We cast, machine and assemble small automation equipment, and sell it from a catalogue to technical schools, labs and small shops.
Our customers ask for a bench-mounted six-axis robot arm for machine tending and light assembly.

1. Reach is 1,400 mm from the base's turning axis to the wrist centre, with 8 kg at the tool.
2. The load's centre of mass may lie 100 mm beyond the tool face and 60 mm off its centre line.
3. The three main joints turn at 150°/s or more, and the three wrist joints at 400°/s or more.
4. The base turns at least 200° each way, the forearm rolls 180°, the hand tilts 120° and the tool turns 300°.
5. The tool returns to a taught point within ±0.1 mm.
6. The arm weighs 70 kg at most. The part on the table is at most 220 mm wide and 440 mm long, sockets included. It bolts down with four M12 on a 160 mm square.
7. The tool face follows ISO 9409-1-31.5-4-M5.
8. Fifteen signal lines, a network line, a force sensor line and two 6 mm air lines are available near the wrist. Nothing may hang outside the arm.
9. It runs from our existing control cabinet, which drives 200 V servo motors and gives 24 V and 5 V. With power off, the arm holds its pose and remembers where it is.
10. If the control creeps past the end of travel, the structure halts the shoulder and elbow joints within 6°.
11. It works in dry indoor shops, at 5 to 40 °C.
12. We need 600 a year. We stock sheet in four thicknesses only (1.52, 2.28, 3.42 and 4.76 mm), and buy in motors, gearing and bearings.

## Design

**What the load asks of each joint**

1. The worst case is the arm stretched out level, with 80 N acting 100 mm beyond the flange and 60 mm off its centre. I set the tool face 86 mm from the wrist centre, 6 mm of it for the rim that centres the tool. The load then acts 195 mm from the wrist centre (√(186² + 60²)), so J4 and J5 must hold 80 × 0.195 = 15.6 N m, plus about 0.6 for the wrist itself. J2 sees 80 × 1.49 = 119 N m from the load and, on estimated link masses, about 180 N m from the arm.

**Where the reach comes from**

2. J2 stands 100 mm ahead of the turning axis and 472 mm above the table. The upper arm is 650 mm long. The wrist lies 650 mm ahead of the elbow and 30 mm above it. Reach is 100 + 650 + √(650² + 30²) = 1,401 mm. With J2 on the turning axis, both links would grow to about 700 mm and the load's lever on J2 from 1.49 to 1.59 m.

**Motors beside the joints, cables through them**

3. Each of the first five motors lies beside its joint and drives a strain wave reducer through a toothed belt. In line, the J2 motor would lose: the reducer reaches from y = -80 to -10, and a 128 mm motor behind it would end at y = +118. That is through the left cheek, where the cables must pass. At J1 an in-line motor would fill the axis in the same way.

4. At J1 to J4 the belts also trim the ratios. The torques given are the lower of what motor and reducer allow.

| Joint | Motor, belt, reducer | Must hold, N m | Lasting / peak, N m | Joint speed | Motor speed |
|---|---|---|---|---|---|
| J1 | 1,000 W, 30:54, 100 | 0 on a level table | 345 / 738 | 200°/s | 6,000 rpm |
| J2 | 750 W, 30:54, 120 | about 300 | 360 / 802 | 167°/s | 6,060 rpm |
| J3 | 400 W, 24:36, 120 | about 105 | 140 / 204 | 200°/s | 6,050 rpm |
| J4 | 100 W, 30:48, 50 | about 16 | 17.5 / 53 | 450°/s | 6,000 rpm |
| J5 | 100 W, 36:36, 80 | about 16 | 17.5 / 29 | 450°/s | 6,075 rpm |
| J6 | 100 W, 30:30, 50 | 80 × 0.06 = 4.8 | 9.4 / 23 | 720°/s | 6,000 rpm |

   The motors may turn at 6,500 rpm. At J2, J3 and J5 the reducer's housing turns with the outer link, which adds one to its ratio. Every motor has a spring-applied brake and an absolute encoder. A cell in the base keeps the turn counts.

**Forks with a second bearing**

5. J2, J3 and J5 each sit in a fork. The reducer's output is screwed to the right cheek, and a hollow trunnion through the left cheek carries a ball bearing. A one-sided joint would leave all tilting to the reducer's own bearing. If the J2 ball bearing alone balanced J1's peak, it would carry 738 / 0.146 = 5.1 kN, with the lever taken to the middle of the reducer's output. Twelve M4 at 2.8 N m clamp the trunnion with about 42 kN and hold 6.3 kN by friction at 0.15. The trunnion has 0.4 mm of play in its cheek, so the bearing centres it before the screws are tightened.

**A wrist without a motor in it**

6. A J6 motor in the hand, starting right at the J5 axis, needs 96 mm, plus 28 for the reducer and 14 for the flange. The tool face moves from 86 to 138 mm, and J5 must hold at least 80 × 0.238 = 19.0 N m against its 17.5. So both wrist motors lie across the forearm's head. J6 is driven by a belt, a cross shaft through the J5 trunnion and a pair of mitre gears.

7. The mitre gears come before the reducer. They carry only 23 / 50 = 0.46 N m at peak, and 0.05 mm of backlash at 12 mm radius shrinks to 0.05 / 12 / 50 = 0.00008 rad at the tool. The controller must correct J6 for J5's motion.

**Getting the cables through the turning base**

8. The trunk holds power, encoder and user lines and two hoses. From the post in the base to the tie in the shoulder there is about 300 mm of height. A straight run would twist by 200 / 0.30 = 667°/m, far more than torsion cables are usually rated for. The trunk therefore hangs in one bend before it rises, with 510 mm free: 200 / 0.51 = 392°/m. J1 is held to the ±200° asked for, because 240° would make this 471°/m. Acetal sleeves and liners with rounded mouths guide it through J1 to J4. User sockets stand on both sides of the fork, and air elbows on top of the forearm.

**Cast limbs**

9. The seven main bodies are A356 sand castings. Cores make the hollow limbs that the cables need, and 600 sets a year suit patterns. Billet would have to be hollowed through long, narrow openings, and die casting cannot draw cores from these closed shapes. Patterns part on the middle plane, with 1.2° of draft on most sides and 2 mm of stock on most machined faces.

10. The upper arm's waist is about 105 by 104 mm with 7 mm walls. Taken as an ellipse, J2's full peak bends it with 802,000 × 52.5 / 2,580,000 = 16 MPa. The hub is a separate casting with its seam 95 mm above J2, so the cables can be tied in it while its top is open.

**Hard limits at shoulder and elbow**

11. Steel stops with polyurethane pads meet ledges in the left cheeks 1° (J2) and 0.5° (J3) past the travel. After 7 and 3.5 mm of squeeze, steel takes over: 1 + 3.7 = 4.7° and 0.5 + 2.5 = 3.0° past the end.

**Making**

- Castings: bearing and reducer seats are bored, faces milled, and the outside painted.
- Motor plates: 4.76 mm steel for the large motors. The 100 W motors get 3.42 mm aluminium, which leads their heat into the castings. Slots give 4 mm of belt adjustment.
- Brackets, lids and socket plates: laser-cut steel of 1.52 or 2.28 mm, bent where needed.
- Covers: moulded flame-retardant ABS. Shoulder, arm and fork covers each fit left and right, so four moulds make seven covers.
- Bearing ring, forearm flange and tool flange: milled.
- Stops: milled from C45 flat bar. Their polyurethane pads are cast to shape.
- Trunnions, liners and sleeves: turned. Reducer pulleys are turned, then toothed on the mill.
- Cross shaft: C45, ground under its seal and bearings, and hardened under the seal. The flats stay soft for the set screws.
- Bought: motors, reducers, belts, motor pulleys, mitre gears, bearings, seals, sockets and fasteners.

**Assembly and service**

1. Screw in the cable post, lower the J1 reducer into the base and hang its belt round the pulley.
2. Add the shoulder. Slide the finished hub between its cheeks, then add trunnion, motor and belt.
3. Draw the trunk through J1 and J2 and tie it untwisted at mid travel. Thread each further link over it.
4. Add the upper arm and its stop, then the elbow with its J4 drive already inside.
5. Add forearm, wrist and wrist motors, then the J1 motor, which shuts the way to the cable post.
6. Fit the socket plate and forearm sockets, test, set the zeros with pins and gauges, and close the covers.

The backup cell is reached through the base lid. A new J1 belt slips over the socket plate and the unscrewed post. For a J4 belt the trunk must be drawn back out of the forearm, because it has no plugs on its way.

**Check against the brief**

1. Reach and load: met, 1,401 mm and 8 kg.
2. Load offset: met on estimated link masses. J4 and J5 are closest, at 15.6 + 0.6 = 16.2 of 17.5 N m. The wrist may take 17.5 - 15.6 = 1.9 N m, three times the estimate; its mass is to be worked out from the model before release.
3. Speed: met by the gearing; the slowest are 167°/s and 450°/s. Under the worst load it isn't shown: J2 at 150°/s needs 300 × 2.62 = 786 W of a 750 W motor, J4 and J5 at 400°/s 16.2 × 6.98 = 113 W of 100 W. The motors' short-time torque at these speeds must be checked before release.
4. Travel: missed at J1, met at the others. The joints give ±200°, ±200°, ±135° and ±360°, but at 392°/m the cables at J1 twist more than the 180 to 360°/m that torsion cables are usually rated for. The trunk must be given 200 / 360 = 0.56 m of free length, in cables rated for 360°/m; room for the longer bend is to be worked out. At J4 the trunk twists by 200 / 0.60 = 333°/m and needs the same cables. The endurance of cables and hoses at J1 is to be tested.
5. Return within ±0.1 mm: to be tested.
6. Mass and table space: met, 62 kg, 200 mm wide and 394 mm long. The bolt square is as asked.
7. Tool face: met. Bolt circle, Ø40 rim, Ø20 recess and Ø5 pin hole follow the standard. The heads of the screws that hold the flange reach out to 36 + 5.5 = 41.5 mm across, and would keep a tool from centring on a rim beside them. The rim therefore stands 6 mm in front of them, notched so that they can pass.
8. Lines at the wrist: met, all inside the arm up to their sockets.
9. Cabinet and power-off: power-off is met by the brakes and the cell. The cabinet's voltages suit, but it must still be confirmed that ours has six amplifiers for 5.5, 4.4, 2.6 and 3 × 0.9 A and reads the encoders' RS-485. The brakes must hold at least 1.5 × 300 / (121 × 1.8) = 2.1 N m at J2, 1.5 × 105 / (121 × 1.5) = 0.87 at J3 and 1.5 × 16.2 / (50 × 1.6) = 0.304 at J4. The motors are ordered so, with 0.31 N m for J4, J5 and J6. A brake that only just balances the arm could let it sink.
10. Overrun: in angle, met for a creeping joint, at 4.7° and 3.0°. The strength of the J2 ledge is open: peak torque presses 802,000 / 97 = 8.3 kN onto 7.3 × 10.7 mm of cast A356, or 106 MPa. The casting's temper must be fixed, and the steel's land widened if that is too much. The pads take only about 5 and 1.7 J (estimates, to be tested). A full-speed blow is far beyond them, so the cabinet must brake first.
11. Dry shops: met as to dryness. The motors' temperature under closed covers at 40 °C is to be tested, as is starting at 5 °C with stiff grease. The covers have no gaskets, so the arm must not be washed down.
12. Volume and stock: the processes suit 600 a year. Plates, brackets and lids use stocked thicknesses. The two stops are 12.7 and 9.53 mm thick, which no stocked sheet gives, nor is there sheet for their pads. The stops are therefore milled from steel bar and the pads cast to shape, at a higher price apiece.

Other weak spots: the trunk's bends at J3 and J4 have no margin and belong in the same endurance run. The lifting threads in the base lie below the centre of mass, so the arm must be steadied when hoisted. Lifting points must go on the shoulder, above the centre of mass of the folded arm; pose and height are to be worked out.

The model that follows has neither the longer trunk at J1 nor the lifting points on the shoulder yet, and no arm is released before they are made.

design.py (build123d, millimetres) builds the pieces and their assembly, and ends with product, the parts list, where each made piece names the folder of its shop programs. Its other words: bodies: what moves as one, the first standing still; joins: how the copies of a body hold; joints: a tree, each at 0 in the pose drawn; couples: gears, screws, belts and cables; order: each copy with the way it comes from, and how far; show: about six seconds of the product at work; stands: false if it is held, hung or bolted down; mounted: what a wall, door or bench holds; yearly: how many are made in a year; spec: the ratings, loads, sizes and flows of such a product; drives: what moves each axis; tools: tool points with their payload; harnesses: wires and cables with their ends, holds and runs, cut to length; fills: oil, gas, sand, potting or vacuum in a vessel, not drawn; tolerances: datums, sizes and fits that matter, by piece. Part 1 of 4:

FILE: design.py
"""Six-axis industrial arm: reach 1400 mm, payload 8 kg. In each link x is forward, y left and z up."""

import math
from bisect import bisect
from collections import namedtuple
from functools import cache
from itertools import accumulate

from build123d import *


# ---- Axes
J2_X, J2_Z, UPPER_ARM, J4_RISE, FOREARM, FLANGE_X = 100, 472, 650, 30, 650, 86
POSE = {"J1": -60, "J2": 31.5, "J3": -27, "J4": 0, "J5": -27, "J6": 0}
RANGE = {"J1": (-200, 200), "J2": (-135, 55), "J3": (-61, 202), "J4": (-200, 200), "J5": (-135, 135), "J6": (-360, 360)}
SPEED = {"J1": 200, "J2": 167, "J3": 200, "J4": 450, "J5": 450, "J6": 720}
TORQUE = {"J1": (345, 738), "J2": (360, 802), "J3": (140, 204), "J4": (17.5, 53), "J5": (17.5, 29), "J6": (9.4, 23)}  # lasting and peak, the less of motor and reducer
LEFT, RIGHT = 1, -1
HAND = {LEFT: "left", RIGHT: "right"}

# ---- Shop sizes
STOCK, DRAFT, LEAD_IN = 2, 1.2, 0.5
PLAY, SPIGOT_PLAY, FLOAT = 0.04, 0.1, 0.4  # on the diameter: pilots, large spigots, trunnions in their cheeks
PRESS, SLIDE = 0.02, 0.02  # on the diameter: each bearing has one tight ring and one that slides
DOWEL_PLAY, DOWEL_POSITION = 0.03, 0.025  # on the diameter: the hole that slips over a dowel, and the zone in which each hole of a pair lies
EARTH_SEAT = 0.5  # depth of the spot face under an earth lug
CORE_SHIFT, CORED_STOCK = 1, 1.6  # how far a cored face may lie off, and what it is given to be cut
SHEET, THIN_PLATE, COOLING_PLATE, PLATE = 1.52, 2.28, 3.42, 4.76
PITCH = {3: 0.5, 4: 0.7, 5: 0.8, 6: 1, 8: 1.25, 10: 1.5, 12: 1}
CLEAR = {3: 3.4, 4: 4.5, 5: 5.5, 6: 6.6, 8: 9}
HEAD = {3: 5.5, 4: 7, 5: 8.5, 6: 10, 8: 13}
KEY_SIZE = {3: 2.5, 4: 3, 5: 4, 6: 5, 8: 6}

# ---- Drives
Reducer = namedtuple("Reducer", "size ratio od flange pcd n m body seat length out_d out_pcd out_n out_m shaft bore in_pcd in_m feed grams")
REDUCER = {  # seat and length are measured back from the output face; feed: the end that takes the pulley
    "J1": Reducer(40, 100, 175, 14, 158, 12, 6, 140, 30, 70, 118, 88, 12, 8, 64, 46, 55, 4, "rear", 7400),
    "J2": Reducer(40, 120, 160, 14, 146, 12, 6, 130, 30, 70, 110, 88, 12, 8, 64, 46, 55, 4, "front", 6200),
    "J3": Reducer(25, 120, 115, 9, 102, 12, 4, 90, 21, 48.5, 76, 60, 12, 5, 42, 29, 35.5, 3, "front", 2100),
    "J4": Reducer(20, 50, 95, 8, 84, 12, 3, 74, 19, 44.5, 62, 50, 8, 4, 38, 25, 31.5, 3, "rear", 1300),
    "J5": Reducer(17, 80, 80, 6, 72, 8, 3, 62, 14.5, 22.5, 52, 42, 8, 3, 26, 12, 19, 3, "front", 520),
    "J6": Reducer(14, 50, 60, 5, 53, 6, 3, 46, 11, 28, 42, 36, 8, 3, 8, 0, 0, 0, "shaft", 340),
}
OUTPUT_STEP, PILOT_DEPTH, PILOT_RIM, SHAFT_END = 3, 2, 4, 2
PULLEY_HOLE = {"J2": 69, "J3": 49, "J5": 30}
Motor = namedtuple("Motor", "frame length brake encoder pilot pcd m shaft shaft_length key plug grams")
MOTOR = {
    1000: Motor(80, 138, 36, 22, 70, 90, 5, 19, 30, 6, "Mini-Fit 2x3", 3100),
    750: Motor(80, 128, 36, 22, 70, 90, 5, 19, 30, 6, "Mini-Fit 2x3", 2900),
    400: Motor(60, 120, 34, 22, 50, 70, 4, 14, 30, 5, "Micro-Fit 2x3", 1600),
    100: Motor(40, 96, 28, 21, 30, 46, 3, 8, 19, 0, "Micro-Fit 2x3", 560),
}
BRAKE_HOLDS = {1000: 2.1, 750: 2.1, 400: 0.87, 100: 0.31}  # N m at the motor: 1.5 times what the loaded arm asks; J1 carries no weight, and its brake is as J2's
MOTOR_PILOT, SOCKET_RISE, FLAT = 2.2, 1.5, 0.5
ENCODER_TURN = {"J3": 45, "J4": 25}  # these encoders' caps are turned, so that their plugs lie clear of the trunk
PLUG = {"Mini-Fit 2x3": (14.2, 10, 9.2), "Micro-Fit 2x3": (10.3, 7.3, 6.2), "JST GH 6": (9.2, 4.6, 3.2)}
Tooth = namedtuple("Tooth", "pitch width land back groove depth tip mouth hub rim face set_screw")  # mouth: between the centres of a groove's two tip radii
HTD5, HTD3 = Tooth(5, 15, 0.57, 1.17, 3.2, 2.15, 0.48, 4.2, 7, 1.5, 17, 4), Tooth(3, 6, 0.38, 0.85, 1.9, 1.25, 0.3, 2.52, 6, 1, 8, 3)
HUB_GAP = 3  # from a motor's face to its pulley
Belt = namedtuple("Belt", "watts tooth small large length")
BELT = {"J1": Belt(1000, HTD5, 30, 54, 510), "J2": Belt(750, HTD5, 30, 54, 510), "J3": Belt(400, HTD5, 24, 36, 475),
        "J4": Belt(100, HTD3, 30, 48, 243), "J5": Belt(100, HTD3, 36, 36, 342), "J6": Belt(100, HTD3, 30, 30, 432)}
BEARING = {"J2": (80, 100, 10), "J3": (60, 78, 10), "J5": (30, 42, 7), "J5 input": (25, 32, 4), "J6 input": (8, 28, 9), "Mitre": (8, 19, 6), "Cross shaft": (8, 22, 7)}
Trunnion = namedtuple("Trunnion", "flange thick pcd n m pilot bore")
TRUNNION = {"J2": Trunnion(108, 4, 97, 12, 4, 85, 72), "J3": Trunnion(86, 4, 75, 8, 4, 64, 53), "J5": Trunnion(48, 2.5, 40.5, 8, 3, 33, 14)}
LINER_WALL, LINER_MOUTH = 2.5, 2  # the flange stands higher than the trunnion's screw heads
LINER_NOSE, LINER_BARB = 1, 0.35  # a liner's nose stands out of its trunnion, where the barb catches in the bore's lead-in
MITRE_TEETH, MITRE_FACE, MITRE_BACK, MITRE_HUB, MITRE_SCREW, MITRE_SHAFT = 24, 5, 22, 18, 18.5, 10.5  # module 1; distances from the wrist centre
CROSS_BEARINGS, CROSS_COLLAR, MITRE_SHIM, J6_BEARING_X = {"Mitre": 23, "Cross shaft": 37}, 10.4, 0.3, 30
SEAL, SEAL_Y = (8, 16, 5), 30.5  # radial shaft seal of the cross shaft
CROSS_RELIEF = (7.6, 0.8)  # diameter and width: the grinding wheel runs out on each side of the collar
CROSS_SEAT_BAND, SEAL_TRACK_RA = (-0.004, 0.002), 0.4  # k5 under the bearings; the seal's track is hardened and plunge ground
END_CAP = (16, 4, 1.2)  # diameter, width and wall: it shuts the J6 output's bore, through which an anvil backs the input shaft while its bearing is pressed on
SLEEVE = {"J1": (43, 33, 68, 3, 57, 116), "J4": (24, 22, 40, 2, 32, 70)}  # tube, bore, flange, its thickness, bolt circle, length
SLEEVE_MOUTH = {"J1": 4, "J4": 0.6}
SLOT_TRAVEL = 4
LARGE_PLATE, LARGE_SLOTS = (58, 84, 120), [(x, y) for x in (-15, 15) for y in (-49, 49)]  # radius, and the box that trims it
MIDDLE_PLATE, MIDDLE_SLOTS = (50, 31, 20), [(x, y) for x in (-40, 40) for y in (-13, 13)]
SMALL_PLATE, SMALL_REACH, SMALL_EAR = 21, 38, (37, -4)
SMALL_SLOTS = {"J4": [(48, -16), (73, -16), (-1, 25), (-13, 25)], "J5": [(-10, 29.5), (10, 29.5), (-29, -12)], "J6": [(-10, 29.5), (10, 29.5), (29, -12)]}  # on both sides of each motor
WASHER = {"Thick washer M5": (5.3, 15, 2), "Thick washer M4": (4.3, 12, 1.6), "Washer M4": (4.3, 9, 0.8)}  # DIN 7349 and ISO 7089: they bridge the slots
SMALL_DOWEL = (5, 14)
TONGUE, TONGUE_LENGTH, TIE_FOOT, TIE_HOLES, TIE_BEND = 10, 32, (20, 38), [(-12, -13), (-12, 13)], 2.2
COOLING_BEND = 3.5

# ---- Zero of each axis: but for the mark on the base
ZERO_PIN, ZERO_PIN_AT = 4, {"J2": (62, 0), "J3": (0, 48), "J5": (23, 23)}  # at zero a pin goes through the left cheek into the next link
ZERO_MARK = {"J1": (240.5, 256), "J4": (97, 124)}  # a hole on each side of the seam, for a gauge with two pins. J6 is squared by the tool pin from the wrist's side

# ---- Base
FOOT, FOOT_HEIGHT, FOOT_BOLTS, FOOT_HOLE, FOOT_CORNER = 200, 17, 160, 13.5, 10  # four M12 on a 160 square
WASHER_SEAT, WASHER_SEAT_Z = 26, 15.5  # for ISO 7089 washers, size 12
DATUM_X, DATUM_WIDTH = 104, 100
COLUMN_LOW, COLUMN_HIGH, COLUMN_TOP, COLUMN_WALL, J1_Z = 88, 92, 246, 8, 251
LIFT_BOSS, LIFT_Y, LIFT_Z = 26, 97, 141
LABEL_PAD, LABEL_Y = (-20, 20, 165, 203), 94.5
BOX_REAR, BOX_HALF, BOX_TOP, BOX_WALL, BASE_FLOOR = -260, 72, 195, 6, 12
BOX_FRONT, NECK_HALF = -94, 66  # the box narrows where it passes the rear floor bolts
J1_STOP_POSTS = [(-86, -56), (-86, 56)]  # M10 for the posts of the optional J1 stop
LID, LID_WINDOW = (-256, -96, 71), (-242, -103, 61)
LID_SCREWS = [(x, y) for x in (-246, -175, -104) for y in (-66, 66)]
PANEL, PANEL_WINDOW = (14, 190, 70), (30, 176, 56)
PANEL_SCREWS = [(y, z) for y in (-63, 63) for z in (22, 102, 182)]
POWER_AT, SIGNAL_AT, AIR_AT, EARTH_AT = (0, 56), (-24, 112), [(43, 91), (43, 118)], (17, 112)  # on the socket plate
PANEL_SOCKETS = {"user": (-34, 92), "network": (-4, 92), "force": (16, 88)}
NETWORK_JACK, JACK_DEPTH, FORCE_THREAD, FORCE_DEPTH = (15, 13), 15, (8, 0.5), 9  # the RJ45 jack's nose and body; the round socket's thread and body
POWER_CUTOUT, POWER_HOLES = (65, 35), [(x, y) for x in (-41.5, 41.5) for y in (-16, 16)]  # heavy-duty housing, size 10 B
POWER_EARTH = 29  # from the middle of its insert to each earth contact
D_SUB = {15: (30.8, 25, 19.2), 25: (53, 47, 41.2)}  # shells E and B: flange, screws, body
ENCODER_BOARD, ENCODER_BOARD_Z, ENCODER_BOARD_HOLES, STANDOFF = (100, 44), 151, [(x, y) for x in (-45, 45) for y in (-17, 17)], 10
CELL_AT, CELL_PEGS = (-26, 10), [(2.75, 6), (49.2, -6)]  # holder for an AA lithium cell
CABLE_POST, POST_LENGTH, POST_ARM, POST_ROOT = (-98, 33), 55, 24, 28  # in the neck, which leaves the whole column to the trunk
POST_HOLES = [(-11, -10), (-55, -10)]  # under the lid: with the J1 motor out, the post unscrews and the trunk stays tied to it

# ---- Shoulder
TABLE_R, TABLE_Z, TABLE_FLOOR, SPOT_FACE = 92, 249, 264, 1.5
CHEEK_ANGLE, CHEEK_SPAN, CHEEK_R, CHEEK_WAIST_R, CHEEK_Y, RIM = 239, 141, 76, 110, 100, 6
J2_INNER, J2_FLOOR = {RIGHT: 78, LEFT: 89}, {RIGHT: 89, LEFT: 95}
J2_LEDGE = (93, 125, 199.5, 264.5)  # radii and angles of the ledge that the stop meets, 1 degree past each end of the range
LEDGE_BOSS, LEDGE_BOSS_Y = [(92, 201), (80, 214), (126, 215), (113, 200.5)], 95  # radii and angles: carries the ledge past the cheek's waist
CHEEK_PAD = [(46, -70, 8), (122, -74, 8), (96, -30, 8), (60, -30, 8)]  # in the left cheek's tray: backs the front ledge and carries the earth lug
COLLAR_R, COLLAR_Y = 85, 85  # on the right cheek: closes the hub over the reducer's screws
DOG_R, DOG_X = 14, 88
REAR_PAD_Y, REAR_PAD_HOLE = 40, (-87, 283)
RIDGE, ROOF_SLOPE, ROOF_FRONT, ROOF_REAR, ROOF_HALF, ROOF_BEND = (14, 407), 31, 70, 84, 63, 2
ROOF_SCREWS = [(x, y) for x in (14, 66) for y in (-57, 57)]  # all on the rear slope, clear of the hub
ROOF_WINDOW, SHELF = 51, (97, 330)
SHOULDER_COVER, COVER_WALL, COVER_EDGE, COVER_DRAFT, COVER_INSET, WELL_DEPTH = 24, 2.5, 8, 2.5, 10, 3.5  # a screw's well is measured from the inside of the roof
SHOULDER_WINDOW = (104, 182, 40)  # along the left cheek, and half its width

# ---- Upper arm
HUB_R, HUB_Y, HUB_TOP, HUB_NECK = 91, 76, 95, (38, -34, 48)
RING_R, RING_TOP, RING_SPIGOT, RING_DEPTH, RING_PCD = 88, 85, 112, 8, 132
ARM_BOLTS, ARM_BOLT_SEAT, ARM_DOWELS = (55, 59), 114, [(0, -64), (0, 64)]
ARM_ROWS = [  # height, back, front, half width, fullness behind and in front
    (90, -71, 71, 75, 10, 10), (115, -71, 66, 73, 7.5, 8), (145, -71, 58, 69, 4.8, 5.4), (190, -69, 45, 59, 3.1, 3.2), (245, -66, 39, 52, 2.6, 2.6),
    (295, -68, 41, 55, 2.7, 2.8), (345, -75, 50, 64, 3.1, 3.4), (400, -85, 58, 73, 3.8, 4.4), (450, -87, 60, 77, 4.4, 5), (505, -84, 60, 78, 5, 6),
    (560, -74, 59, 78, 5, 6), (620, -56, 52, 76, 5, 6)]
ARM_ROOM = [
    (86, -42, 42, 48, 3, 3), (115, -46, 44, 50, 2.8, 2.8), (150, -58, 47, 56, 2.4, 2.4), (190, -62, 38, 52, 2.5, 2.7), (245, -59, 32, 45, 2.6, 2.6),
    (295, -61, 34, 48, 2.7, 2.8), (345, -68, 43, 57, 3.1, 3.4), (400, -78, 51, 66, 3.8, 4.4), (450, -80, 53, 70, 4.4, 5), (540, -74, 53, 71, 5, 6)]
FORK_ANGLE, FORK_SPAN, FORK_R, FORK_Y, ARM_COVER = 265, 160, 61, 82, 21
ARM_COVER_WALL = 3.5  # the trunk's J3 loop slides on it
J3_INNER, J3_FLOOR = {RIGHT: 56, LEFT: 64}, {RIGHT: 66, LEFT: 70}
J3_LEDGE, J3_OVERRUN = (67, 95, 254, 287), 3
FORK_GAP = [(80, 345, 16), (120, 730, 16), (-120, 730, 16), (-110, 505, 16), (-45, 505, -25), (8, 503, -27)]
ROLL_RELIEF = [(66, 101), (66, 124), (61.5, 150), (50, 175)]  # radii and stations about J4: the fork clears the rolling forearm by 2 on either J3 stop
ARM_WINDOW = (128, 208, 26)
PLUG_NOTCH = (25, 49, 8)  # in the J3 motor's window, from its axis: the mated plugs and their wires pass here
GYRO_BOARD, GYRO_AT, GYRO_HOLES, GYRO_STANDOFF = (62, 28), (73, 33), [(-26.5, -9), (26.5, 9)], 6
Stop = namedtuple("Stop", "inner outer thick middle half screws m length dowels dowel")  # screws and dowels: radius, and angle in the link; half is taken over the pads
STOP = {"J2": Stop(93, 118, 12.7, 92, 51.5, [(101, 61.5), (101, 118.5)], 6, 16, [(110, 76), (110, 104)], (10, 30)),
        "J3": Stop(66, 87, 9.53, 20, 31.5, [(74, 8), (74, 32)], 5, 12, [(74, 20)], (8, 20))}
STOP_SEAT, STOP_TRACK = (38, 118), 1.5  # half width and top of the dowels' boss on the upper arm; depth of the stop's track in a left cheek
Pad = namedtuple("Pad", "r length width stroke")  # squeezed by its stroke, a third of its length, a pad lets the steel land beside it take the load
PAD = {"J2": Pad(109, 22, 15, 7), "J3": Pad(80, 10, 13, 3.5)}
PAD_KEY, PAD_SUNK, PAD_BULGE = 6, 2.2, 1.2  # a round key holds each pad in the end of its stop

# ---- Elbow
ELBOW_REAR, ELBOW_FRONT, ELBOW_Y, ELBOW_R, J4_X, ELBOW_COVER = -66, 102.5, 54, 63.5, 111, 18
ELBOW_ROWS = [  # station, bottom, top, half width, fullness below and above
    (-71, -62, 78, 52, 6, 6), (-40, -63, 88, 52, 6, 5), (0, -60, 90, 52, 6, 4.2), (45, -44, 88, 52, 5, 3.8), (85, -27, 86, 52, 4.2, 3.6), (107, -25, 85, 52, 4, 3.6)]
BELLY = [(48, -30, 36), (40, 0, 30), (-10, -30, 30)]
ELBOW_ROOM, ELBOW_ROOM_Y = [(48, -28, 30), (66, 66, 10), (-15, 61, 20), (-85, 55, 10), (-85, -44, 10)], (-26, 40)
ELBOW_COVER_SHAPE, ELBOW_COVER_SCREWS = (-60, 78, 51, 24), [(y, z) for y in (-46, 46) for z in (-28, 38)]
J4_MOTOR_Y, LAMP_AT = 18, (-10, -18, 88)
J4_LEDGE = (29.5, 39.5, 11, 50)  # carries the J4 motor plate on the left
J4_SEAT = [(y, z, 5.5) for y, z in ((-7, -62), (-7, -31), (-15, -14), (-32, -14), (-32, -62))]  # carries it on the right and takes the motor's heat
ELBOW_RIB = (42, 52, 19, 56)  # under the roof, for the cable bracket: from and to in x, its left end and its lower edge
ELBOW_PAD, ELBOW_PAD_AT = 13, (30, 18, 90.5)  # for the user's fittings

# ---- Forearm and wrist
J4_FLANGE_X, J4_SPIGOT, J4_SPIGOT_X, FOREARM_BOLTS, FOREARM_BOLT_SEAT = 104, 82, 118, (37, 39), 120  # the spigot is wider than the reducer's room behind it
FOREARM_DOWELS = [(-45, 22), (45, 22)]  # centre and clock the forearm, one way round only; the spigot is free in its cored bore
TUBE_ROWS = [
    (106, -55, 55, 52, 4, 3.6), (150, -54, 53, 51, 4.2, 2.8), (200, -51, 50, 49, 4.2, 2.5), (270, -47, 45, 45, 3.2, 2.4), (330, -44, 43, 44, 2.4, 2.4),
    (370, -47, 46, 50, 2.6, 2.6), (410, -53, 53, 61, 3.3, 3.3), (445, -56, 55, 66, 4, 4), (475, -55, 54, 64, 4, 4), (505, -45, 45, 58, 4, 4)]
TUBE_ROOM = [
    (102, -44, 44, 44, 2, 2), (150, -41, 42, 41, 2, 2), (200, -41, 42, 41, 2, 2), (270, -40, 39, 39, 2.1, 2.1), (330, -39, 38, 39, 2.3, 2.3),
    (370, -42, 41, 44, 2.6, 2.6), (405, -47, 47, 53, 3.2, 3.2), (433, -50, 49, 58, 3.6, 3.6)]
HEAD_X, HEAD_HALF, TIP_R, HEAD_Y, WRIST_INNER, BAY_FLOOR = 441, 51, 47, 44, 36, 36
BAY, BAY_Y, BAY_WINDOW, TONGUE_SLOT = (455, 559, 44.5), 29, (462, 500, -43, -18), [(451, 23, 5), (480, 23, 5)]
WRIST_GAP = [(720, -70, 4), (720, 70, 4), (569, 70, 4), (571, 37, 6), (588, 0, -7), (571, -37, 6), (569, -70, 4)]
FORK_MILLED_X = 596  # from here on the tines are milled inside
TOP_PAD, CHIN_PAD = (175, 200, 46, 53, 12), (445, 475, -58, -48, 20)  # from and to in x and z, half width
HATCH, HATCH_Z, HATCH_WINDOW = (142, 256, 22), -54, (160, 238, 14)
HATCH_SCREWS = [(x, y) for x in (149, 249) for y in (-14, 14)]
FORK_COVER_SCREWS = [(448, 43, 135), (448, -43, -135), (572, 43.5, 90), (572, -43.5, -90), (650, 41.5, 90), (650, -41.5, -90), (691.5, 0, 0)]  # with the way each notch opens
FORK_COVER_LOW, FORK_COVER_HIGH, FORK_COVER_SLOPE, THIN_WALL, NOTCH_SEAT = 14, 34, 4, 2, 3
RECESS_X, RECESS_EDGE, RECESS_WINDOW = 546, 3, (-37.5, -4.5, 15.4, 30.4)
FORK_SOCKETS = {LEFT: {"user": (-21, 11.4)}, RIGHT: {"network": (-13.5, 9.5), "force": (-31, 11.4)}}  # on their brackets; the D-sub clears the recess by half a shell E hood, 33 x 16.5
GUARD_POST, GUARD_FRONT, GUARD_HEIGHT, GUARD_BEND, GUARD_TONGUE = 21, 543, 18.2, 1.5, 15  # a socket bracket's floor lies between its cables and the belt
GUARD = {LEFT: (462, -38.5, 3), RIGHT: (510, -38.5, 31)}  # rear edge and sides
GUARD_HOLES = {LEFT: [(510, -16), (529, -16)], RIGHT: [(516, 24), (533, 24)]}
GUARD_TIE = {LEFT: Pos(478, 3) * Rot(0, 0, 90), RIGHT: Pos(510, -21) * Rot(0, 0, 180)}  # root of the tongue that its cables are tied to
COVER_SLIDE = 6  # a fork cover is set down this far forward, and slid back over the sockets
CAP_AT, CAP_HOLE, AIR_ELBOWS = (478, 0, 51), 20, [(526, y, 49.5) for y in (-20, 20)]
WRIST_R, WRIST_Y, NOSE_R, NOSE_X, J6_X, WRIST_PILOT = 45.5, 32.8, 32.5, 70, 72, 1.5
GREASE_X, GREASE_Z = 53, 31.5
GREASE_WAY = (26, 4, 50)  # from each plug to the mitre gears: off the axis, diameter, depth
GREASE_LITRES = 0.06  # the mitre gears dip in every pose, and the air that is left takes the grease's swelling
TOOL_FLANGE, TOOL_PCD, TOOL_RECESS, TOOL_PIN = 62, 31.5, 20, 5  # ISO 9409-1-31.5-4-M5
TOOL_RIM, TOOL_RIM_LENGTH, TOOL_DOWEL_LENGTH = 40, 6, 20  # the rim stands in front of the screw heads, and their counterbores notch it
TOOL_DOWEL, TOOL_HEADS = (0, -TOOL_PCD / 2), TOOL_RIM_LENGTH + 3.3  # a dowel keys the flange to the reducer's output; eight sunk M3 hold 60 N m before it is loaded


# ---- Places on the faces: z points out of the face

def polar(r, angle, centre=(0, 0)):
    return centre[0] + r * math.cos(math.radians(angle)), centre[1] + r * math.sin(math.radians(angle))


def spot(at, out, along):
    return Location(Plane(origin=at, x_dir=along, z_dir=out))


def flank(side, y, at=(0, 0), angle=0):
    u, v = polar(1, angle)
    return spot((at[0], side * y, at[1]), (0, side, 0), (u, 0, v))


def front(x, y=0, z=0):
    return spot((x, y, z), (1, 0, 0), (0, 1, 0))


def rear(x, y=0, z=0):
    return spot((x, y, z), (-1, 0, 0), (0, -1, 0))


def under(z):
    return spot((0, 0, z), (0, 0, -1), (1, 0, 0))


def up(z):
    return Pos(0, 0, z)


def on(face, points):
    return [face * Pos(p[0], p[1]) for p in points]


def ring(face, pcd, n, start=None):
    return on(face, [polar(pcd / 2, (180 / n if start is None else start) + 360 * k / n) for k in range(n)])


def corners(x, y):
    return [(x, y), (-x, y), (-x, -y), (x, -y)]


FLIP = Rot(180, 0, 0)


def pitch_radius(tooth, teeth):
    return teeth * tooth.pitch / (2 * math.pi)


def centres(axis):
    """The distance between the pulleys that the belt's length gives."""
    belt = BELT[axis]
    r1, r2, c = pitch_radius(belt.tooth, belt.small), pitch_radius(belt.tooth, belt.large), belt.length / 3
    for _ in range(20):
        a = math.asin((r1 - r2) / c)
        c = (belt.length - r1 * (math.pi + 2 * a) - r2 * (math.pi - 2 * a)) / (2 * math.cos(a))
    return c


def belt_height(tooth):
    return HUB_GAP + tooth.hub + tooth.rim + tooth.face / 2


def run_of(axis, offset):
    return math.sqrt(centres(axis) ** 2 - offset ** 2)


def cheek(side, y):
    return flank(side, y, (J2_X, J2_Z), CHEEK_ANGLE)


def prong(side, y):
    return flank(side, y, (0, UPPER_ARM), FORK_ANGLE)


def tine(side, y):
    return flank(side, y, (FOREARM, 0))


def roof(way):
    """The front (1) or rear (-1) slope of the shoulder's roof, x running down from the ridge."""
    return Pos(RIDGE[0], 0, RIDGE[1]) * Rot(0, 0, 90 - 90 * way) * Rot(0, ROOF_SLOPE, 0)


def oval_screws(span, r):
    return [(x, y) for x in (0, span) for y in (COVER_INSET - r, r - COVER_INSET)]


def stop_face(axis):
    return flank(LEFT, HUB_Y if axis == "J2" else ELBOW_Y, angle=STOP[axis].middle)


def stop_spots(axis, face, places):
    return on(face, [polar(r, STOP[axis].middle - angle) for r, angle in places])


def stop_dowel_holes(axis):
    s = STOP[axis]
    return reamed("stop dowels", stop_spots(axis, stop_face(axis), s.dowels), s.dowel[0] - PRESS, math.ceil(s.dowel[1] - s.thick))


def zero_pin(axis, y, depth, centre=(0, 0)):
    return reamed(f"{axis} zero pin", [Pos(centre[0], 0, centre[1]) * flank(LEFT, y, ZERO_PIN_AT[axis])], ZERO_PIN, depth)


J1_MOTOR_Z, J4_MOTOR_X, WRIST_MOTOR_Z = 146, 44.5, 22
MOTOR_AT = {  # each motor's face, in the link that carries it
    "J1": Pos(-centres("J1"), 0, J1_MOTOR_Z),
    "J2": cheek(RIGHT, J2_FLOOR[RIGHT]) * Pos(centres("J2"), 0),
    "J3": prong(RIGHT, J3_FLOOR[RIGHT]) * Pos(centres("J3"), 0),
    "J4": spot((J4_MOTOR_X, J4_MOTOR_Y, J4_RISE - run_of("J4", J4_MOTOR_Y)), (1, 0, 0), (0, 0, 1)),
    "J5": flank(RIGHT, BAY_FLOOR, (FOREARM - run_of("J5", WRIST_MOTOR_Z), -WRIST_MOTOR_Z)),
    "J6": flank(LEFT, BAY_FLOOR, (FOREARM - run_of("J6", WRIST_MOTOR_Z), WRIST_MOTOR_Z)),
}
BRACKET_AT = {
    "base": Pos(*CABLE_POST, BASE_FLOOR) * Rot(0, 0, 90),
    "hub": Pos(-HUB_NECK[0], 8, HUB_TOP - 7),
    "elbow": spot((ELBOW_RIB[0], 0, ELBOW_RIB[3] - 6), (-1, 0, 0), (0, 0, -1)),
}
TIE_PLATE_AT = {"shoulder": cheek(LEFT, J2_FLOOR[LEFT] + 1) * Pos(SHOULDER_WINDOW[0] - 4, 0), "upper arm": prong(LEFT, J3_FLOOR[LEFT] + 1) * Pos(ARM_WINDOW[0], 16)}
GYRO_FACE = prong(LEFT, J3_FLOOR[LEFT] + 1) * Pos(*GYRO_AT)
EARTH_POINT = {  # bare faces for the lugs of the bonding lead
    "shoulder": cheek(LEFT, CHEEK_Y - EARTH_SEAT) * Pos(76, -39), "upper arm": prong(LEFT, J3_FLOOR[LEFT] + 1 - EARTH_SEAT) * Pos(105, -36),
    "elbow": rear(ELBOW_REAR, -35, 54), "forearm": flank(RIGHT, BAY_FLOOR, (466, -9))}
ROOF_SPOTS = on(roof(-1), ROOF_SCREWS)


# ---- Outlines and bodies

def outline(circles, grow=0):
    """The face inside a band laid anticlockwise round circles (x, y, r); a negative radius is a hollow."""
    circles = [(Vector(x, y), r + grow) for x, y, r in circles]
    if len(circles) == 1:
        return Face(Wire.make_circle(circles[0][1], Plane(circles[0][0])))
    pairs = list(zip(circles, circles[1:] + circles[:1]))
    normals = [math.atan2((b - a).Y, (b - a).X) - math.acos(max(-1, min(1, round((r - s) / (b - a).length, 12)))) for (a, r), (b, s) in pairs]
    edges = []
    for k, ((a, r), (b, s)) in enumerate(pairs):
        first, last = normals[k - 1], normals[k]
        sweep = (last - first) % math.tau if r > 0 else -((first - last) % math.tau)
        ways = [Vector(math.cos(t), math.sin(t)) for t in (first, first + sweep / 2, last)]
        edges.append(Edge.make_three_point_arc(*(a + way * r for way in ways)))
        if (a + ways[2] * r - b - ways[2] * s).length > 1e-4:
            edges.append(Edge.make_line(a + ways[2] * r, b + ways[2] * s))
    return Face(Wire(edges))


def oblong(x0, x1, y0, y1, r):
    return [(x1 - r, y0 + r, r), (x1 - r, y1 - r, r), (x0 + r, y1 - r, r), (x0 + r, y0 + r, r)]


def strip(x0, x1, half, r):
    return oblong(x0, x1, -half, half, r)


def sector(r0, r1, a0, a1):
    arcs = [Edge.make_three_point_arc(*(polar(r, a) for a in (a0, (a0 + a1) / 2, a1))) for r in (r0, r1)]
    return Face(Wire([*arcs, *(Edge.make_line(polar(r0, a), polar(r1, a)) for a in (a0, a1))]))


def waisted():
    across = math.sqrt((CHEEK_R + CHEEK_WAIST_R) ** 2 - (CHEEK_SPAN / 2) ** 2)
    return [(0, 0, CHEEK_R), (CHEEK_SPAN / 2, -across, -CHEEK_WAIST_R), (CHEEK_SPAN, 0, CHEEK_R), (CHEEK_SPAN / 2, across, -CHEEK_WAIST_R)]


def oval():
    return [(0, 0, FORK_R), (FORK_SPAN, 0, FORK_R)]


def head_shape(x=HEAD_X, r=7):
    return [(FOREARM, 0, TIP_R), (x + r, HEAD_HALF - r, r), (x + r, r - HEAD_HALF, r)]


def prism(face, z0, z1):
    return Solid.extrude(face.moved(up(z0)), (0, 0, z1 - z0))


def slab(face, y0, y1):
    """A side view (x, z), from y0 to y1."""
    return prism(face, -y1, -y0).moved(flank(RIGHT, 0))


def block(x0, x1, y0, y1, z0, z1):
    return Solid.make_box(x1 - x0, y1 - y0, z1 - z0, Plane((x0, y0, z0)))


def rod(d, z0, z1):
    return Solid.make_cylinder(d / 2, z1 - z0, Plane((0, 0, z0)))


def turned(points):
    """Points (r, z) swung about z; a third number rounds that corner."""
    face = Face(Wire.make_polygon([p[:2] for p in points]))
    for r, z, radius in (p for p in points if len(p) == 3):
        face = face.fillet_2d(radius, [face.vertices().sort_by_distance((r, z))[0]])
    return Solid.revolve(face.moved(Location(Plane.XZ)), 360, Axis.Z)


def drafted(circles, height, grow=0, draft=DRAFT, edge=0):
    """An outline raised with draft, its top edge rounded."""
    solid = Solid.extrude_taper(outline(circles, grow), (0, 0, height), draft)
    return solid.fillet(edge, solid.faces().sort_by(Axis.Z)[-1].edges()) if edge else solid


def sunk(circles, floor, top, grow=0, draft=2, edge=0):
    """A pocket with draft that has its outline at the floor."""
    lean = (top - floor) * math.tan(math.radians(draft))
    return drafted(circles, top - floor, grow + lean, draft, edge).mirror(Plane.XY).moved(up(top))


def lens(circles, half, grow=0, draft=DRAFT, edge=0, at=flank(RIGHT, 0)):
    """A side view that holds at y = +-half, and swells by its draft to the parting at y = 0."""
    one = drafted(circles, half, grow + half * math.tan(math.radians(draft)), draft, edge)
    return one.fuse(one.mirror(Plane.XY)).moved(at)


def beyond(at, out, half):
    """What lies outside the machining stock of a face that runs across the parting."""
    rise = math.tan(math.radians(DRAFT))
    ridge = STOCK - 0.5 + half * rise
    gable = Face(Wire.make_polygon([(x, -400, z) for x, z in ((0, ridge), (150, ridge - 150 * rise), (150, 60), (-150, 60), (-150, ridge - 150 * rise))]))
    return Solid.extrude(gable, (0, 800, 0)).moved(spot(at, out, (0, 1, 0)))


def section(x, low, high, half, n_low, n_high):
    """A limb's outline at x: low to high in y, +-half in z. n: 2 is an ellipse, 6 nearly square. Both halves lean in from the parting."""
    middle, reach, edges = (low + high) / 2, (high - low) / 2, []
    lean = half * math.tan(math.radians(1.5))
    for way in (1, -1):
        fine = []
        for k in range(401):
            c, s = math.cos(k * math.pi / 400), math.sin(k * math.pi / 400)
            power = 2 / (n_high if c > 0 else n_low)
            rise = s ** power if 0 < k < 400 else 0
            fine.append(Vector(x, middle + (reach - lean * rise) * math.copysign(abs(c) ** power, c), way * half * rise))
        run = [0, *accumulate((b - a).length for a, b in zip(fine, fine[1:]))]
        marks = [(bisect(run, s := run[-1] * k / 16) - 1, s) for k in range(1, 16)]
        points = [fine[0], *(fine[i] + (fine[i + 1] - fine[i]) * ((s - run[i]) / (run[i + 1] - run[i])) for i, s in marks), fine[-1]]
        ends = [Vector(0, -lean, turn * way * half).normalized() * (run[-1] / 16) for turn in (1, -1)]
        edges.append(Edge.make_spline(points, ends, parameters=list(range(17)), scale=False))
    return Wire(edges)


def limb(rows, at):
    """A smooth solid through the rows, lofted at even steps on curves that don't overshoot them."""
    steps = [b[0] - a[0] for a, b in zip(rows, rows[1:])]
    rates = [[(v - u) / h for u, v in zip(a, b)] for a, b, h in zip(rows, rows[1:], steps)]
    slopes = [rates[0], *([2 * p * q / (p + q) if p * q > 0 else 0 for p, q in zip(a, b)] for a, b in zip(rates, rates[1:])), rates[-1]]
    count, wires = max(round(sum(steps) / 22), 10), []
    for i in range(count + 1):
        x = rows[0][0] + i * sum(steps) / count
        k = min(bisect([r[0] for r in rows], x) - 1, len(steps) - 1)
        t, h = (x - rows[k][0]) / steps[k], steps[k]
        wires.append(section(*((1 + 2 * t) * (1 - t) ** 2 * a + t * (1 - t) ** 2 * h * p + t * t * (3 - 2 * t) * b + t * t * (t - 1) * h * q
                               for a, b, p, q in zip(rows[k], rows[k + 1], slopes[k], slopes[k + 1]))).moved(at))
    return Solid.make_loft(wires)


UPRIGHT, LEVEL = spot((0, 0, 0), (0, 1, 0), (0, 0, 1)), flank(RIGHT, 0)


# ---- Machined features: the pieces are cut by them, and the programs are written from them

Feature = namedtuple("Feature", "kind name spots size depth cored", defaults=[0])


def faced(name, face, x0, x1, y0, y1):
    return Feature("face", name, [face], (x0, x1, y0, y1), 0)


def pocket(name, face, circles, depth):
    return Feature("pocket", name, [face], tuple(circles), depth)


def recess(name, spots, d, depth, cored=0):
    return Feature("recess", name, spots, d, depth, cored)


def seat(name, face, d, depth, cored=0):
    """A fine bore with a lead-in."""
    return Feature("seat", name, [face], d, depth, cored)


def back_seat(name, face, d, depth, hole):
    """A pilot on the far side of a cheek, its floor depth under the face, cut through the hole."""
    return Feature("back", name, [face], d, depth, hole)


def drilled(name, spots, d, depth):
    return Feature("drill", name, spots, d, depth)


def counterbored(name, spots, d, depth):
    return Feature("counterbore", name, spots, d, depth)


def reamed(name, spots, d, depth):
    return Feature("ream", name, spots, d, depth)


def jig_reamed(name, spots, d, depth):
    """Reamed to the bottom, through the bush of a drill jig."""
    return Feature("jig ream", name, spots, d, depth)


def tapped(name, spots, m, depth):
    return Feature("tap", name, spots, m, depth)


def first_drill(feature):
    """Diameter and full depth of the drill that opens a hole."""
    if feature.kind == "tap":
        return round(feature.size - PITCH[feature.size] + 0.01, 1), feature.depth + 2 * PITCH[feature.size]
    return (round(feature.size - 0.2, 1), feature.depth + 1) if feature.kind == "ream" else (feature.size, feature.depth)


def point_of(d):
    return d / 2 * math.tan(math.radians(20))


def cutter(feature):
    kind, _, _, size, depth, _ = feature
    if kind == "face":
        return block(*size, 0, 6)
    if kind == "pocket":
        return prism(outline(size), -depth, 1)
    if kind in ("recess", "counterbore"):
        return rod(size, -depth, 1)
    if kind == "back":
        return rod(size, -depth - 5, -depth)
    if kind == "seat":
        return turned([(0, -depth), (size / 2, -depth), (size / 2, -LEAD_IN), (size / 2 + 2 * LEAD_IN, LEAD_IN), (0, LEAD_IN)])
    d, deep = first_drill(feature)
    mouth = [(d / 2, -depth), (size / 2, -depth)] if d < size else []
    return turned([(0, -deep - point_of(d)), (d / 2, -deep), *mouth, (size / 2, 1), (0, 1)])


def machine(features):
    """Cuts the features out of the piece being built."""
    for feature in features:
        tool = cutter(feature)
        add([tool.moved(place) for place in feature.spots], mode=Mode.SUBTRACT, clean=False)


def cut(*solids):
    for solid in solids:
        add(solid, mode=Mode.SUBTRACT)


def reducer_seat(axis, output, mouth, depth, thread, cored):
    """Room for the flange, pilot bore and threads of a reducer whose output face stands mouth above the casting."""
    r = REDUCER[axis]
    return [recess(f"{axis} flange room", [output * up(-mouth)], r.od + 1, r.seat - mouth, cored),
            seat(f"{axis} reducer bore", output * up(-r.seat), r.body, depth, cored),
            tapped(f"{axis} reducer screws", ring(output * up(-r.seat), r.pcd, r.n), r.m, thread)]


def output_seat(axis, face, wall):
    """A right cheek's hole for the pulley, its pilot for the reducer's output, and the screw holes."""
    r = REDUCER[axis]
    return [recess(f"{axis} pulley hole", [face], PULLEY_HOLE[axis], wall + 4), back_seat(f"{axis} output pilot", face, r.out_d, wall, PULLEY_HOLE[axis]),
            drilled(f"{axis} output screws", ring(face, r.out_pcd, r.out_n), CLEAR[r.out_m], wall + 1)]


def pilot_boss(axis, inner):
    """Cast proud of a right cheek's inner face, and faced with the pilot."""
    return rod(REDUCER[axis].out_d + 2 * PILOT_RIM, -CORED_STOCK, 2 * CORE_SHIFT).moved(inner)


def pilot_rim(axis, face, wall):
    return back_seat(f"{axis} pilot rim", face, REDUCER[axis].out_d + 2 * (PILOT_RIM + CORE_SHIFT), wall, PULLEY_HOLE[axis])


def earth_point(link, depth):
    return [counterbored("earth lug", [EARTH_POINT[link] * up(EARTH_SEAT)], 14, EARTH_SEAT), tapped("earth screw", [EARTH_POINT[link]], 4, depth)]


def trunnion_seat(axis, face, sink, wall):
    t = TRUNNION[axis]
    return [recess(f"{axis} trunnion face", [face * up(sink)], t.flange + 1, sink), seat(f"{axis} trunnion bore", face, t.pilot, wall + 1),
            tapped(f"{axis} trunnion screws", ring(face, t.pcd, t.n), t.m, wall + 2)]


def motor_window(axis, face, depth):
    half = MOTOR[BELT[axis].watts].frame / 2 + 2.4
    return pocket(f"{axis} motor window", face, strip(-half, half, half, 6), depth)


# ---- Castings: each has its skin as cast, parted at y = 0, the room that its cores leave, and its machined features

@cache
def base_skin():
    with BuildPart() as skin:
        with BuildSketch(Plane.YZ):
            with BuildLine():
                Polyline((COLUMN_LOW + 9, FOOT_HEIGHT + 3), (COLUMN_LOW + 9, 5), (0, 5), (0, COLUMN_TOP + 6), (COLUMN_HIGH, COLUMN_TOP + 6), (COLUMN_LOW, FOOT_HEIGHT + 11))
                RadiusArc((COLUMN_LOW, FOOT_HEIGHT + 11), (COLUMN_LOW + 9, FOOT_HEIGHT + 3), -11)
            make_face()
        revolve(axis=Axis.Z)
        foot = lens(oblong(-FOOT / 2, FOOT / 2, -8, FOOT_HEIGHT, 2), FOOT / 2)
        add(foot & prism(outline(strip(-FOOT / 2 - 3, FOOT / 2 + 3, FOOT / 2 + 1, FOOT_CORNER + 5)), -20, 40))
        add(lens(oblong(80, DATUM_X + STOCK, -7, FOOT_HEIGHT - 3, 1), DATUM_WIDTH / 2))
        add(lens(oblong(BOX_REAR - STOCK, BOX_FRONT, -9, BOX_TOP + STOCK, 5), BOX_HALF + 1, edge=3))
        add(lens(oblong(BOX_FRONT - 20, -30, -8.5, BOX_TOP + STOCK + 0.5, 5), NECK_HALF, edge=2))
        add(drafted(oblong(*LABEL_PAD, 3), 12, 0.4, 2, 1).moved(flank(RIGHT, LABEL_Y - 12)))
        add(lens([(0, LIFT_Z, LIFT_BOSS / 2)], LIFT_Y, edge=2))
        cut(beyond((0, 0, 0), (0, 0, -1), FOOT / 2), beyond((0, 0, COLUMN_TOP), (0, 0, 1), COLUMN_HIGH))
    return skin.part

@cache
def base_room():
    r, inside, motor_x = REDUCER["J1"], BOX_HALF - BOX_WALL, -centres("J1")
    bore, ledge = r.body / 2 - 3, J1_Z - r.seat
    with BuildPart() as room:
        for front_x, half in ((BOX_FRONT - BOX_WALL, inside), (-40, NECK_HALF - BOX_WALL)):
            box = block(BOX_REAR + 10, front_x, -half, half, BOX_WALL, BOX_TOP - 11)
            add(box.fillet(4, box.edges()))
        cut(*(prism(outline([(x, y, 10), (x, 1.2 * y, 10)]), BOX_TOP - 24, BOX_TOP) for x, y in J1_STOP_POSTS))
        cut(*(prism(outline(oblong(motor_x - 28, motor_x + 28, y - 17, y + 17, 4)), J1_MOTOR_Z - 10, J1_MOTOR_Z + STOCK) for y in (-60, 60)), rod(2 * COLUMN_LOW, 0, BASE_FLOOR))
        cut(*(prism(outline([(x, y, 7), (x, y + 30, 7)]), 0, BASE_FLOOR).moved(BRACKET_AT["base"] * FLIP) for x, y in POST_HOLES))
        add(turned([(0, BASE_FLOOR), (COLUMN_LOW - COLUMN_WALL, BASE_FLOOR, 14), (COLUMN_HIGH - COLUMN_WALL - 1, ledge - 24),
                    (bore, ledge - 16), (bore, ledge + 3), (r.od / 2 - 2, ledge + 3, 2), (r.od / 2 - 2, COLUMN_TOP + 10), (0, COLUMN_TOP + 10)]))
        add(prism(outline(strip(*LID_WINDOW, 8)), BOX_TOP - 20, BOX_TOP + 10))
        add(prism(outline(oblong(-PANEL_WINDOW[2], PANEL_WINDOW[2], *PANEL_WINDOW[:2], 6)), -20, 10).moved(rear(BOX_REAR)))
    return room.part


def base_features():
    bolts = corners(FOOT_BOLTS / 2, FOOT_BOLTS / 2)
    return [faced("sole", under(0), BOX_REAR - 10, DATUM_X + 10, -FOOT / 2 - 2, FOOT / 2 + 2),
            drilled("floor bolts", on(under(0), bolts), FOOT_HOLE, FOOT_HEIGHT + 3),
            counterbored("washer seats", on(up(WASHER_SEAT_Z + 3), bolts), WASHER_SEAT, 3),
            tapped("cable post", on(BRACKET_AT["base"] * under(-BASE_FLOOR), POST_HOLES), 4, BASE_FLOOR + 2),
            faced("column top", up(COLUMN_TOP), -100, 100, -100, 100),
            faced("lid face", up(BOX_TOP), BOX_REAR - 10, LID[1] + 1, -BOX_HALF - 4, BOX_HALF + 4),
            *reducer_seat("J1", up(J1_Z), J1_Z - COLUMN_TOP, 20, 12.6, REDUCER["J1"].body - 8),
            pocket("motor plate seat", MOTOR_AT["J1"] * up(STOCK), strip(-40, 40, LARGE_PLATE[0] + 1, 10), STOCK),
            tapped("motor plate screws", on(MOTOR_AT["J1"], LARGE_SLOTS), 5, 11.6),
            tapped("lid screws", on(up(BOX_TOP), LID_SCREWS), 4, 7.6),
            counterbored("J1 stop seats", on(up(BOX_TOP + 3), J1_STOP_POSTS), 17, 3), tapped("J1 stop posts", on(up(BOX_TOP), J1_STOP_POSTS), 10, 15),
            drilled("J1 zero mark", [front(COLUMN_HIGH, z=ZERO_MARK["J1"][0])], ZERO_PIN, 2.2),
            faced("socket plate face", rear(BOX_REAR), -BOX_HALF - 8, BOX_HALF + 8, -6, BOX_TOP + 6),
            tapped("socket plate screws", on(rear(BOX_REAR), PANEL_SCREWS), 4, 7.6),
            faced("reference face", front(DATUM_X, z=4) * Rot(0, 0, 90), -16, 16, -DATUM_WIDTH / 2 - 2, DATUM_WIDTH / 2 + 2),
            *(tapped("lifting eye", [flank(side, LIFT_Y, (0, LIFT_Z))], 8, 18) for side in (LEFT, RIGHT))]


def make_base():
    with BuildPart() as base:
        add(base_skin())
        cut(base_room())
        machine(base_features())
    return base.part


def cheek_pocket(shape, screws, floor, top, pads=()):
    """The tray under an oval cover, with a boss for each of its screws."""
    plans = [*([(x, y, 6), (x, y * 1.3, 9)] for x, y in screws), *pads]
    bosses = [drafted(plan, top - floor + 3, draft=2).moved(up(floor - 1)) for plan in plans]
    return sunk(shape, floor, top + 1, -RIM + 0.5, edge=2).cut(*bosses)


def ledge_gap(at, ledge, inner):
    """The wider gap at a left cheek, in which the stop swings up to its ledge."""
    r0, r1, a0, a1 = ledge
    swing = outline([(0, 0, r1)]) - sector(r0, r1 + 10, a0, a1)
    track = sector(r0 - 2.5, r1, a1 - 360, a0)
    return slab(swing.face().moved(Pos(*at)), inner[RIGHT] - 1, inner[LEFT]).fuse(slab(track.moved(Pos(*at)), inner[LEFT], inner[LEFT] + STOP_TRACK))


@cache
def shoulder_skin():
    with BuildPart() as skin:
        with BuildSketch(Plane.YZ):
            with BuildLine():
                Polyline((TABLE_R - 20, 412), (0, 412), (0, TABLE_Z - 6), (TABLE_R, TABLE_Z - 6), (TABLE_R, 305))
                TangentArc((TABLE_R, 305), (TABLE_R - 20, 412), tangent=(0, 1))
            make_face()
        revolve(axis=Axis.Z)
        add(lens(waisted(), CHEEK_Y + STOCK, 0.5, at=cheek(RIGHT, 0)))
        add(drafted([(0, 0, COLLAR_R)], COLLAR_Y, edge=3).moved(cheek(RIGHT, 0)))
        add(turned([(0, TABLE_Z - 5), (DOG_R, TABLE_Z - 5), (DOG_R, 268), (DOG_R - 3, 276), (DOG_R - 3, 322), (0, 322)]).moved(Pos(DOG_X, 0) * Rot(0, 0, 180)))  # meets the posts of the optional J1 stop
        add(lens(oblong(-TABLE_R - 2, -60, 268, 322, 4), REAR_PAD_Y, edge=3))
        add(drafted([(*polar(r, -angle), 6) for r, angle in LEDGE_BOSS], 30, 0.6, edge=3).moved(flank(LEFT, LEDGE_BOSS_Y - 30, (J2_X, J2_Z))))
        cut(beyond((0, 0, TABLE_Z), (0, 0, -1), TABLE_R))
        for side in (LEFT, RIGHT):
            cut(cheek_pocket(waisted(), oval_screws(CHEEK_SPAN, CHEEK_R), J2_FLOOR[side] + 1, CHEEK_Y + STOCK, [CHEEK_PAD] if side == LEFT else []).moved(cheek(side, 0)))
    return skin.part


def roof_line(drop=0):
    """The side view of all that lies above the shoulder's roof and shelf."""
    ridge = (RIDGE[0], RIDGE[1] - drop / math.cos(math.radians(ROOF_SLOPE)))
    eave, back = polar(ROOF_FRONT + 8 - drop, -ROOF_SLOPE, ridge), polar(170, 180 + ROOF_SLOPE, ridge)
    shelf = (SHELF[0] - drop / 2, SHELF[1] - drop)
    view = Face(Wire.make_polygon([back, ridge, eave, shelf, (230, shelf[1] - 10), (230, 600), (back[0], 600)]))
    return view.fillet_2d(4, [v for v in view.vertices() if 0 < v.X < 120])


@cache
def shoulder_gap():
    gap = slab(roof_line(), -J2_INNER[RIGHT] - CORE_SHIFT, J2_INNER[RIGHT]).cut(pilot_boss("J2", cheek(RIGHT, J2_INNER[RIGHT])))
    return gap.fuse(ledge_gap((J2_X, J2_Z), J2_LEDGE, J2_INNER))


@cache
def shoulder_room():
    with BuildPart() as room:
        add(slab(outline([(*polar(CHEEK_SPAN, CHEEK_ANGLE, (J2_X, J2_Z)), CHEEK_R - RIM)]), -J2_INNER[RIGHT] - 1, J2_INNER[LEFT]))
        fillet(room.edges().filter_by(GeomType.CIRCLE), 4)
        add(turned([(0, TABLE_FLOOR), (73, TABLE_FLOOR), (78, TABLE_FLOOR + 5), (78, 345), (70, 380), (0, 380)]))
        cut(slab(roof_line(RIM), -100, 100))
        add(prism(outline(strip(-ROOF_WINDOW, ROOF_WINDOW, ROOF_WINDOW, 30)), 300, RIDGE[1] + 10))
    return room.part


def shoulder_features():
    r, motor = REDUCER["J1"], MOTOR_AT["J2"]
    drive, cables = cheek(RIGHT, J2_FLOOR[RIGHT]), cheek(LEFT, J2_FLOOR[LEFT])
    features = []
    for side in (RIGHT, LEFT):
        features += [faced("cover face", cheek(side, CHEEK_Y), -CHEEK_R - 6, CHEEK_SPAN + CHEEK_R + 6, -CHEEK_R - 4, CHEEK_R + 4),
                     tapped("cover screws", on(cheek(side, CHEEK_Y), oval_screws(CHEEK_SPAN, CHEEK_R)), 4, 8.2),
                     tapped("rear pad", [flank(side, REAR_PAD_Y, REAR_PAD_HOLE)], 4, 8)]
    return [*features, pilot_rim("J2", drive, J2_FLOOR[RIGHT] - J2_INNER[RIGHT]),
            recess("J2 screw face", [drive * up(1)], REDUCER["J2"].out_pcd + 16, 1), *output_seat("J2", drive, J2_FLOOR[RIGHT] - J2_INNER[RIGHT] - PILOT_DEPTH),
            recess("motor plate seat", [motor * up(CHEEK_Y - J2_FLOOR[RIGHT])], 2 * LARGE_PLATE[0] + 4, CHEEK_Y - J2_FLOOR[RIGHT]), motor_window("J2", motor, 12),
            tapped("motor plate screws", on(motor, LARGE_SLOTS), 5, 12),
            *trunnion_seat("J2", cables, 1, J2_FLOOR[LEFT] - J2_INNER[LEFT]),
            pocket("cable window", cables * up(1), strip(*SHOULDER_WINDOW, 20), 10),
            tapped("tie plate", on(TIE_PLATE_AT["shoulder"], TIE_HOLES), 4, 10), *earth_point("shoulder", 12.5), zero_pin("J2", J2_FLOOR[LEFT] + 1, 8, (J2_X, J2_Z)),
            faced("underside", under(TABLE_Z), -TABLE_R - 6, TABLE_R + 16, -TABLE_R - 2, TABLE_R + 2),
            seat("J1 output pilot", under(TABLE_Z), r.out_d, PILOT_DEPTH),
            recess("sleeve hole", [under(J1_Z)], SLEEVE["J1"][0] + 0.2, TABLE_FLOOR - J1_Z + 2),
            drilled("J1 output screws", ring(under(J1_Z), r.out_pcd, r.out_n), CLEAR[r.out_m], TABLE_FLOOR - J1_Z + 2),
            counterbored("J1 screw heads", ring(up(TABLE_FLOOR), r.out_pcd, r.out_n), HEAD[r.out_m] + 1, SPOT_FACE),
            tapped("sleeve screws", ring(under(J1_Z), SLEEVE["J1"][4], 3), 3, TABLE_FLOOR - J1_Z + 2.5)]


def make_shoulder():
    with BuildPart() as shoulder:
        add(shoulder_skin())
        cut(shoulder_gap(), shoulder_room())
        machine(shoulder_features() + shoulder_jig_features())
    return shoulder.part


def shoulder_jig_features():
    return [tapped("roof screws", ROOF_SPOTS, 4, 8), drilled("J1 zero mark", [front(DOG_X + DOG_R, z=ZERO_MARK["J1"][1])], ZERO_PIN, 4)]


@cache
def hub_skin():
    with BuildPart() as skin:
        add(lens([(0, 0, HUB_R), (55, HUB_TOP + 14, 8), (-55, HUB_TOP + 14, 8)], HUB_Y + STOCK, edge=9))
        cut(beyond((0, 0, HUB_TOP), (0, 0, 1), HUB_Y))
    return skin.part


@cache
def hub_room():
    r = REDUCER["J2"]
    ledge, bore, wall = J2_INNER[RIGHT] + PILOT_DEPTH - r.seat, r.body / 2 - 3, HUB_R - 8
    with BuildPart() as room:
        add(turned([(0, HUB_Y + 8), (r.od / 2 - 2, HUB_Y + 8), (r.od / 2 - 2, ledge + 3, 2), (bore, ledge + 3), (bore, ledge - 15), (wall - 4, ledge - 17), (wall, ledge - 21),
                    (wall, 18 - HUB_Y), (wall - 4, 14 - HUB_Y), (RING_SPIGOT / 2 - 3, 13 - HUB_Y), (RING_SPIGOT / 2 - 3, -HUB_Y - 8), (0, -HUB_Y - 8)]).moved(flank(RIGHT, 0)))
        add(prism(outline(oblong(-HUB_NECK[0], HUB_NECK[0], HUB_NECK[1] + 8, HUB_NECK[2], 14)), 40, HUB_TOP + 10))
    return room.part


def hub_features():
    left, top, output = flank(LEFT, HUB_Y), up(HUB_TOP), J2_INNER[RIGHT] + PILOT_DEPTH
    return [*(faced("side", flank(side, HUB_Y), -HUB_R - 8, HUB_R + 8, -HUB_TOP - 8, HUB_TOP + 8) for side in (LEFT, RIGHT)),
            seat("ring bore", left, RING_SPIGOT, 15, RING_SPIGOT - 8), tapped("ring screws", ring(left, RING_PCD, 6), 5, 10),
            tapped("stop screws", stop_spots("J2", stop_face("J2"), STOP["J2"].screws), STOP["J2"].m, 11),
            *reducer_seat("J2", flank(RIGHT, output), output - HUB_Y, 18, 12.6, REDUCER["J2"].body - 8),
            faced("arm face", top, -85, 85, -HUB_Y - 4, HUB_Y + 4), tapped("arm screws", on(top, corners(*ARM_BOLTS)), 8, 18), reamed("dowels", on(top, ARM_DOWELS), 6 - PRESS, 8),
            pocket("bracket seat", BRACKET_AT["hub"] * up(7), strip(-23, 10, 22, 6), 7), tapped("cable bracket", on(BRACKET_AT["hub"], TIE_HOLES), 4, 8)]


def make_arm_hub():
    with BuildPart() as hub:
        add(hub_skin())
        cut(hub_room())
        machine(hub_features())
    return hub.part


def flutes(bolts, r, z0, z1):
    """Four corner grooves along z for screw heads and their key, open to the sides."""
    x, y = bolts
    one = prism(outline([(x, y, r), (x + 40, y + 4, r), (x - 1.5, y + 40, r)]), z0 - 5, z1)
    one = one & block(0, 200, -50, 100, 0, 500).moved(Pos(0, y, z0 + 1) * Rot(-2, 0, 0))
    pair = [one, one.mirror(Plane.YZ)]
    return pair + [groove.mirror(Plane.XZ) for groove in pair]


def flute_seats(places, r, depth):
    """The milled seat at the foot of each groove; x of a place points out of the limb, and the seat lies 4 to the side of it."""
    return [pocket("screw seat", place, [(2 - r, 0, 4), (24, 0, 4)], depth) for place in places]


@cache
def arm_skin():
    with BuildPart() as skin:
        add(limb(ARM_ROWS, UPRIGHT))
        add(lens(oval(), FORK_Y + STOCK, 0.5, at=prong(RIGHT, 0)))
        add(drafted(strip(HUB_TOP - 8, STOP_SEAT[1], STOP_SEAT[0], 4), 10, 0.3, 2).moved(flank(LEFT, HUB_Y + STOCK - 10, angle=90)))
        cut(beyond((0, 0, HUB_TOP), (0, 0, -1), HUB_Y), *flutes(ARM_BOLTS, 7.5, ARM_BOLT_SEAT, 245))
        for side in (LEFT, RIGHT):
            cut(cheek_pocket(oval(), oval_screws(FORK_SPAN - 14, FORK_R), J3_FLOOR[side] + 1, FORK_Y + STOCK).moved(prong(side, 0)))
    return skin.part


def roll_reliefs(wall=0):
    """What the forearm sweeps as it rolls, with J3 hard on either stop."""
    (r, x), *rest = ROLL_RELIEF
    sweep = turned([(0, x - wall), (r + wall, x - wall, 2 + wall), *((r + wall, x) for r, x in rest), (0, rest[-1][1])])
    return [sweep.moved(up(UPPER_ARM) * Rot(0, -end - math.copysign(J3_OVERRUN, end), 0) * front(0, 0, J4_RISE) * Rot(0, 0, math.copysign(90, -end))) for end in RANGE["J3"]]


@cache
def arm_gap():
    gap = slab(outline(FORK_GAP), -J3_INNER[RIGHT] - CORE_SHIFT, J3_INNER[RIGHT]).cut(pilot_boss("J3", prong(RIGHT, J3_INNER[RIGHT])))
    return gap.fuse(ledge_gap((0, UPPER_ARM), J3_LEDGE, J3_INNER), *roll_reliefs())


@cache
def arm_room():
    with BuildPart() as room:
        add(limb(ARM_ROOM, UPRIGHT))
        cut(slab(outline(FORK_GAP, RIM), -100, 100), *roll_reliefs(RIM - 1))
        cut(*(prism(outline(oval(), 1), 0, 40).moved(prong(side, J3_INNER[side])) for side in (LEFT, RIGHT)))
    return room.part


def middle_plate(grow=0):
    length, half, r = (size + grow for size in MIDDLE_PLATE)
    return strip(-length, length, half, r)
